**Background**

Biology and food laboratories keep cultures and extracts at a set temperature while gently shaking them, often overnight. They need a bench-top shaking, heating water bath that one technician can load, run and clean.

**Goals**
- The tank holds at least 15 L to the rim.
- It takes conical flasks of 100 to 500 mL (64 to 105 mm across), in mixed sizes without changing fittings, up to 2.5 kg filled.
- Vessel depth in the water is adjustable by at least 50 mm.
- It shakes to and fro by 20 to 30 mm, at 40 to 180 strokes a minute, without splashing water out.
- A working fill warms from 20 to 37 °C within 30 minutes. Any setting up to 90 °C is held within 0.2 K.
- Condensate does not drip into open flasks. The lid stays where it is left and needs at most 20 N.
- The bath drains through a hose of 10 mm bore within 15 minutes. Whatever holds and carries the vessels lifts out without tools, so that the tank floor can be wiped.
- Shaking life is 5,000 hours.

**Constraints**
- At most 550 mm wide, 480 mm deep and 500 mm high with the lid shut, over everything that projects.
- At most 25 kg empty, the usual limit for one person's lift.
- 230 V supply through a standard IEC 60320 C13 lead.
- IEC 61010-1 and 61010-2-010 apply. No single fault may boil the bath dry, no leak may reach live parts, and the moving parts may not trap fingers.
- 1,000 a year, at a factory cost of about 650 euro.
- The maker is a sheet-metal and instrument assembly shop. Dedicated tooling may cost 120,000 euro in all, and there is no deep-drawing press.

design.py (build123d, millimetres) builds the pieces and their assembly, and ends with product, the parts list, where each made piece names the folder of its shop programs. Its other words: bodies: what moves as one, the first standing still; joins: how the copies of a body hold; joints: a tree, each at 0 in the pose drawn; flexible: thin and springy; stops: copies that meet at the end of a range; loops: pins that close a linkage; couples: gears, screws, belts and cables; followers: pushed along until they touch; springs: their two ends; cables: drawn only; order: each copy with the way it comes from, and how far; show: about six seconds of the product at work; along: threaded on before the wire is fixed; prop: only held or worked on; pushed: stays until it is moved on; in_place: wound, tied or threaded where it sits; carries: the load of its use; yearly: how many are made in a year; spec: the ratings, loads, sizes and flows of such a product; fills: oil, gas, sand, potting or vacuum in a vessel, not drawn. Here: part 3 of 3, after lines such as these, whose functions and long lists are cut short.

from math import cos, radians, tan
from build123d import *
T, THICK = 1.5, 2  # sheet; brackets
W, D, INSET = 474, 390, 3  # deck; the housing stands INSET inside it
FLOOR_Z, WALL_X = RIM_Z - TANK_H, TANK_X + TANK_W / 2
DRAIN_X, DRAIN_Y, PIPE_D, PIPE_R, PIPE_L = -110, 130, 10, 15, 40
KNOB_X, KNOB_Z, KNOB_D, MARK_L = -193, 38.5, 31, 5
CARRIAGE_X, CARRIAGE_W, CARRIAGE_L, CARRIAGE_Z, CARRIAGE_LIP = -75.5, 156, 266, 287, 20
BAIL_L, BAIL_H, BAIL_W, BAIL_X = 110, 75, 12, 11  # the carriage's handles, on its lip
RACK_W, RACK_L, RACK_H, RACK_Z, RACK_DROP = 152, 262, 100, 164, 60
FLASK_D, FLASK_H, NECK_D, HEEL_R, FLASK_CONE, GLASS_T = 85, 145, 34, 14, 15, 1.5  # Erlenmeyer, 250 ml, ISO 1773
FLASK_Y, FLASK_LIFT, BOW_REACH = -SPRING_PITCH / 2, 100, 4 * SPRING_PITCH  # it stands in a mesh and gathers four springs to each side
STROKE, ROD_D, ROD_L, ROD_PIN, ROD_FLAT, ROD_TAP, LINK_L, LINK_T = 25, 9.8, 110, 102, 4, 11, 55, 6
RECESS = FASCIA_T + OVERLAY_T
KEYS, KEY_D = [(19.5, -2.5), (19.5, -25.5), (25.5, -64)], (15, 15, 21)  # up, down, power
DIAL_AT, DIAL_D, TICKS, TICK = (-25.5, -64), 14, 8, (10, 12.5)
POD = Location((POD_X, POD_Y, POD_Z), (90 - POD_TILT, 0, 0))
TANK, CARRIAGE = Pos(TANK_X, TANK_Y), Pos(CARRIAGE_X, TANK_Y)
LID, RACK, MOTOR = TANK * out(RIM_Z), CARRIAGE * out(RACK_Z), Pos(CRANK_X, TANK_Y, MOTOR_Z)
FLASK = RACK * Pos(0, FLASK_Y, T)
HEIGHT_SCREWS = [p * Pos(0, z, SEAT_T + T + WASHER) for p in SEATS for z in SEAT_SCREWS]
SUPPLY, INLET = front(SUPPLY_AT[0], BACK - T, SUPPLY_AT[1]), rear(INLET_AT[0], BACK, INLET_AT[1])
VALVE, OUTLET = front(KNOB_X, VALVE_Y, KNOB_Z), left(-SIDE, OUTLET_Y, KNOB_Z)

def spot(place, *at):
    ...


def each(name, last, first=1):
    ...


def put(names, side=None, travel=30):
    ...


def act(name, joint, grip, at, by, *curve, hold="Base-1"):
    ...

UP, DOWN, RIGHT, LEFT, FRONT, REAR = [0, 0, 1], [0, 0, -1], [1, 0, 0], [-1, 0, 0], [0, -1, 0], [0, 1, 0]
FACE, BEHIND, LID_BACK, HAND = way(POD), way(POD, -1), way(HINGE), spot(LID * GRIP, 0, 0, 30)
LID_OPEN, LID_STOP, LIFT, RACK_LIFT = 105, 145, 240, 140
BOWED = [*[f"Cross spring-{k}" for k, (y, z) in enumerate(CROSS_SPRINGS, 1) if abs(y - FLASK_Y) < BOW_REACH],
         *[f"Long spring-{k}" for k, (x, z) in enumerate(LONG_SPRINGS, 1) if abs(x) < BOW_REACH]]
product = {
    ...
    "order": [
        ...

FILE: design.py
        put([*each("Heater seal", 2), *each("Sensor seal", 3)], LEFT),  # heater and sensors go in, and are changed, with the tank in place
        {"put": ["Heater-1"], "path": [[-48, 0, 0], [0, 0, 260]]}, {"put": ["Probe-1", "Level sensor-1", "Limit probe-1"], "path": [[-30, 0, 0], [0, 0, 260]]},
        put([*each("Heater nut", 2), *each("Sensor nut", 3), "Sensor seal-4"], RIGHT, 180), put("Capillary gland-1", RIGHT, 200), put("Sensor nut-4", LEFT),
        put("Cutout phial-1", UP, 260), {"put": each("Phial tie", 2), "in_place": "tied"},
        {"put": ["Tank hose-1"], "in_place": "threaded"}, {"put": each("Hose clamp", 2), "along": "Tank hose-1"},  # its valve end is clamped before the tank goes in
        put("Hatch-1", DOWN), put(each("Panel screw", 6, 5), DOWN),
        put("@panel", RIGHT), put(["Pocket handle-2", *each("Panel screw", 4)], RIGHT),
        put("Heater cover-1", UP, 260), put("@carriage", UP, 260), put("@rack", UP, RACK_LIFT), put("Flask-1", UP, FLASK_LIFT),
        put("@lid", UP, 60), put(each("Short hinge screw", 4), LID_BACK),
    ],
    "show": [{"move": {"drain": 90}, "seconds": 0.7}, {"move": {"lid": LID_OPEN}, "seconds": 0.9},
             {"move": {"flask": FLASK_LIFT}, "seconds": 0.5}, {"move": {"flask": 0}, "seconds": 0.5}, {"move": {"lid": 0}, "seconds": 0.9},
             {"move": {"power": 0.25}, "seconds": 0.2}, {"move": {"power": 0}, "light": True, "seconds": 0.2}, {"move": {"crank": 1080}, "seconds": 3, "steady": True}],
    "carries": [{"on": ["Rack-1"], "newtons": 30}],
    "fills": [{"in": "Tank-1", "of": "water", "litres": 13}],  # the working fill, which stays only with the drain shut
    "spec": {  # the bath only heats: its range begins 5 K above the room
        "mates": [],  # the spring lattice takes vessels of any size and follows no standard
        "grams": 36000,  # 23 kg empty, and the water
        "size": [500, 431, 448],  # over hose barb, louvres, pod and gutter
        "volts": 230, "watts": 850, "hot": {"Heater-1": 120}, "rpm": 200, "range_c": [5, 100], "meets": ["water"],
        "wetted": [f"{name}-1" for name in (  # one copy of each, without screws
            "Tank", "Tank end", "Tank drive end", "Heater", "Heater seal", "Heater cover", "Probe", "Level sensor", "Sensor seal", "Carriage side", "Carriage end", "Axle",
            "Roller", "Rack", "Rack end", "Cross spring", "Long spring", "Drain pipe", "Tank hose", "Drain valve", "Outlet hose", "Outlet",
            "Rack seat", "Seat facing", "Drive fork", "Carriage handle", "Spool", "Bellows", "Limit probe", "Cutout phial")],
        "flows": [{"of": "water", "bar": 0.025, "in": [DRAIN_X, DRAIN_Y, FLOOR_Z - 3], "out": spot(OUTLET, 0, 0, 21), "open": {"drain": 0}, "shut": {"drain": 90}, "bore": 6}],
        "work": [{"drive": "crank", "by": "motor", "out": "shake", "travel": STROKE, "newtons": 55, "rated": 900}],
        "loads": [{"on": name, "newtons": 115, "way": UP} for name in each("Pocket handle", 2)],  # it is carried empty
        "acts": [
            act("shut the drain", "drain", "Drain knob-1", [KNOB_X, INSET - 4, KNOB_Z], ["PTFE seats of the bought valve"], (0, 0), (3, 280), (10, 200), (87, 200), (90, 300)),
            act("open the lid", "lid", "Grip-1", HAND, ["friction of the bought torque hinges"], (0, 13.5), (30, 12), (72, 8.7), (LID_OPEN, 5.9)),
            act("lift the rack out", "rack lift", "Rack-1", spot(RACK, -RACK_W / 2, -72, RACK_H - 2), [], (0, 15), (RACK_LIFT, 15)),
            act("lift the carriage out", "carriage", "Carriage handle-2", spot(CARRIAGE, -CARRIAGE_W / 2 - BAIL_X, 0, CARRIAGE_Z + BAIL_H - THICK / 2), [], (0, 32), (LIFT, 32)),
            act("raise the rack, its screws slack", "rack", "Height screw-1", spot(HEIGHT_SCREWS[0], 0, 0, 2), [["Rack seat-1", "Carriage end-1"]],
                (-RACK_DROP, 18), (0, 18), hold="Carriage side-1"),
            act("spread the springs by hand and set a flask between them", "flask", "Flask-1", spot(FLASK, 0, 0, FLASK_H - 15), [*BOWED, "glass rubbing on the bowed coils"],
                (FLASK_LIFT, -1), (83, -1), (78, 18), (70, 1), (33, 0), (28, 19), (20, 1), (0, 0), hold="Rack-1"),  # fingers let its heel into each lattice
            act("close the lid", "lid", "Grip-1", HAND, ["friction of the bought torque hinges"], (LID_OPEN, 11.4), (72, 8.7), (30, 5.3), (0, 3.9)),
            act("switch the mains on", "mains", "Rocker-1", spot(INLET, -7, 14, 3.8), [*each("Rocker spring", 2), *zip(each("Rocker plunger", 2), each("Contact blade", 2))],
                (18, 4.5), (7, 3.5), (4, -0.5), (0, -3)),
            act("key press", "power", "Power key-1", spot(POD, *KEYS[2], -RECESS), ["dome of the bought switch"], (0, 0), (0.15, 2.6), (0.2, 1.5), (0.25, 3)),
            act("set the temperature limit", "dial", "Dial-1", spot(POD, *DIAL_AT, 3), ["wiper and grease of the bought potentiometer"], (-140, 10), (140, 10)),
            {"act": "hose on barb", "mate": "hose 10 mm", "from": 0, "to": 18, "at": spot(OUTLET, 0, 0, 24), "hold": "Outlet-1",
             "by": ["stretch of the hose over the barb"], "curve": [(0, 0), (6, 30), (18, 35)], "source": "worked"},
        ],
    },
}
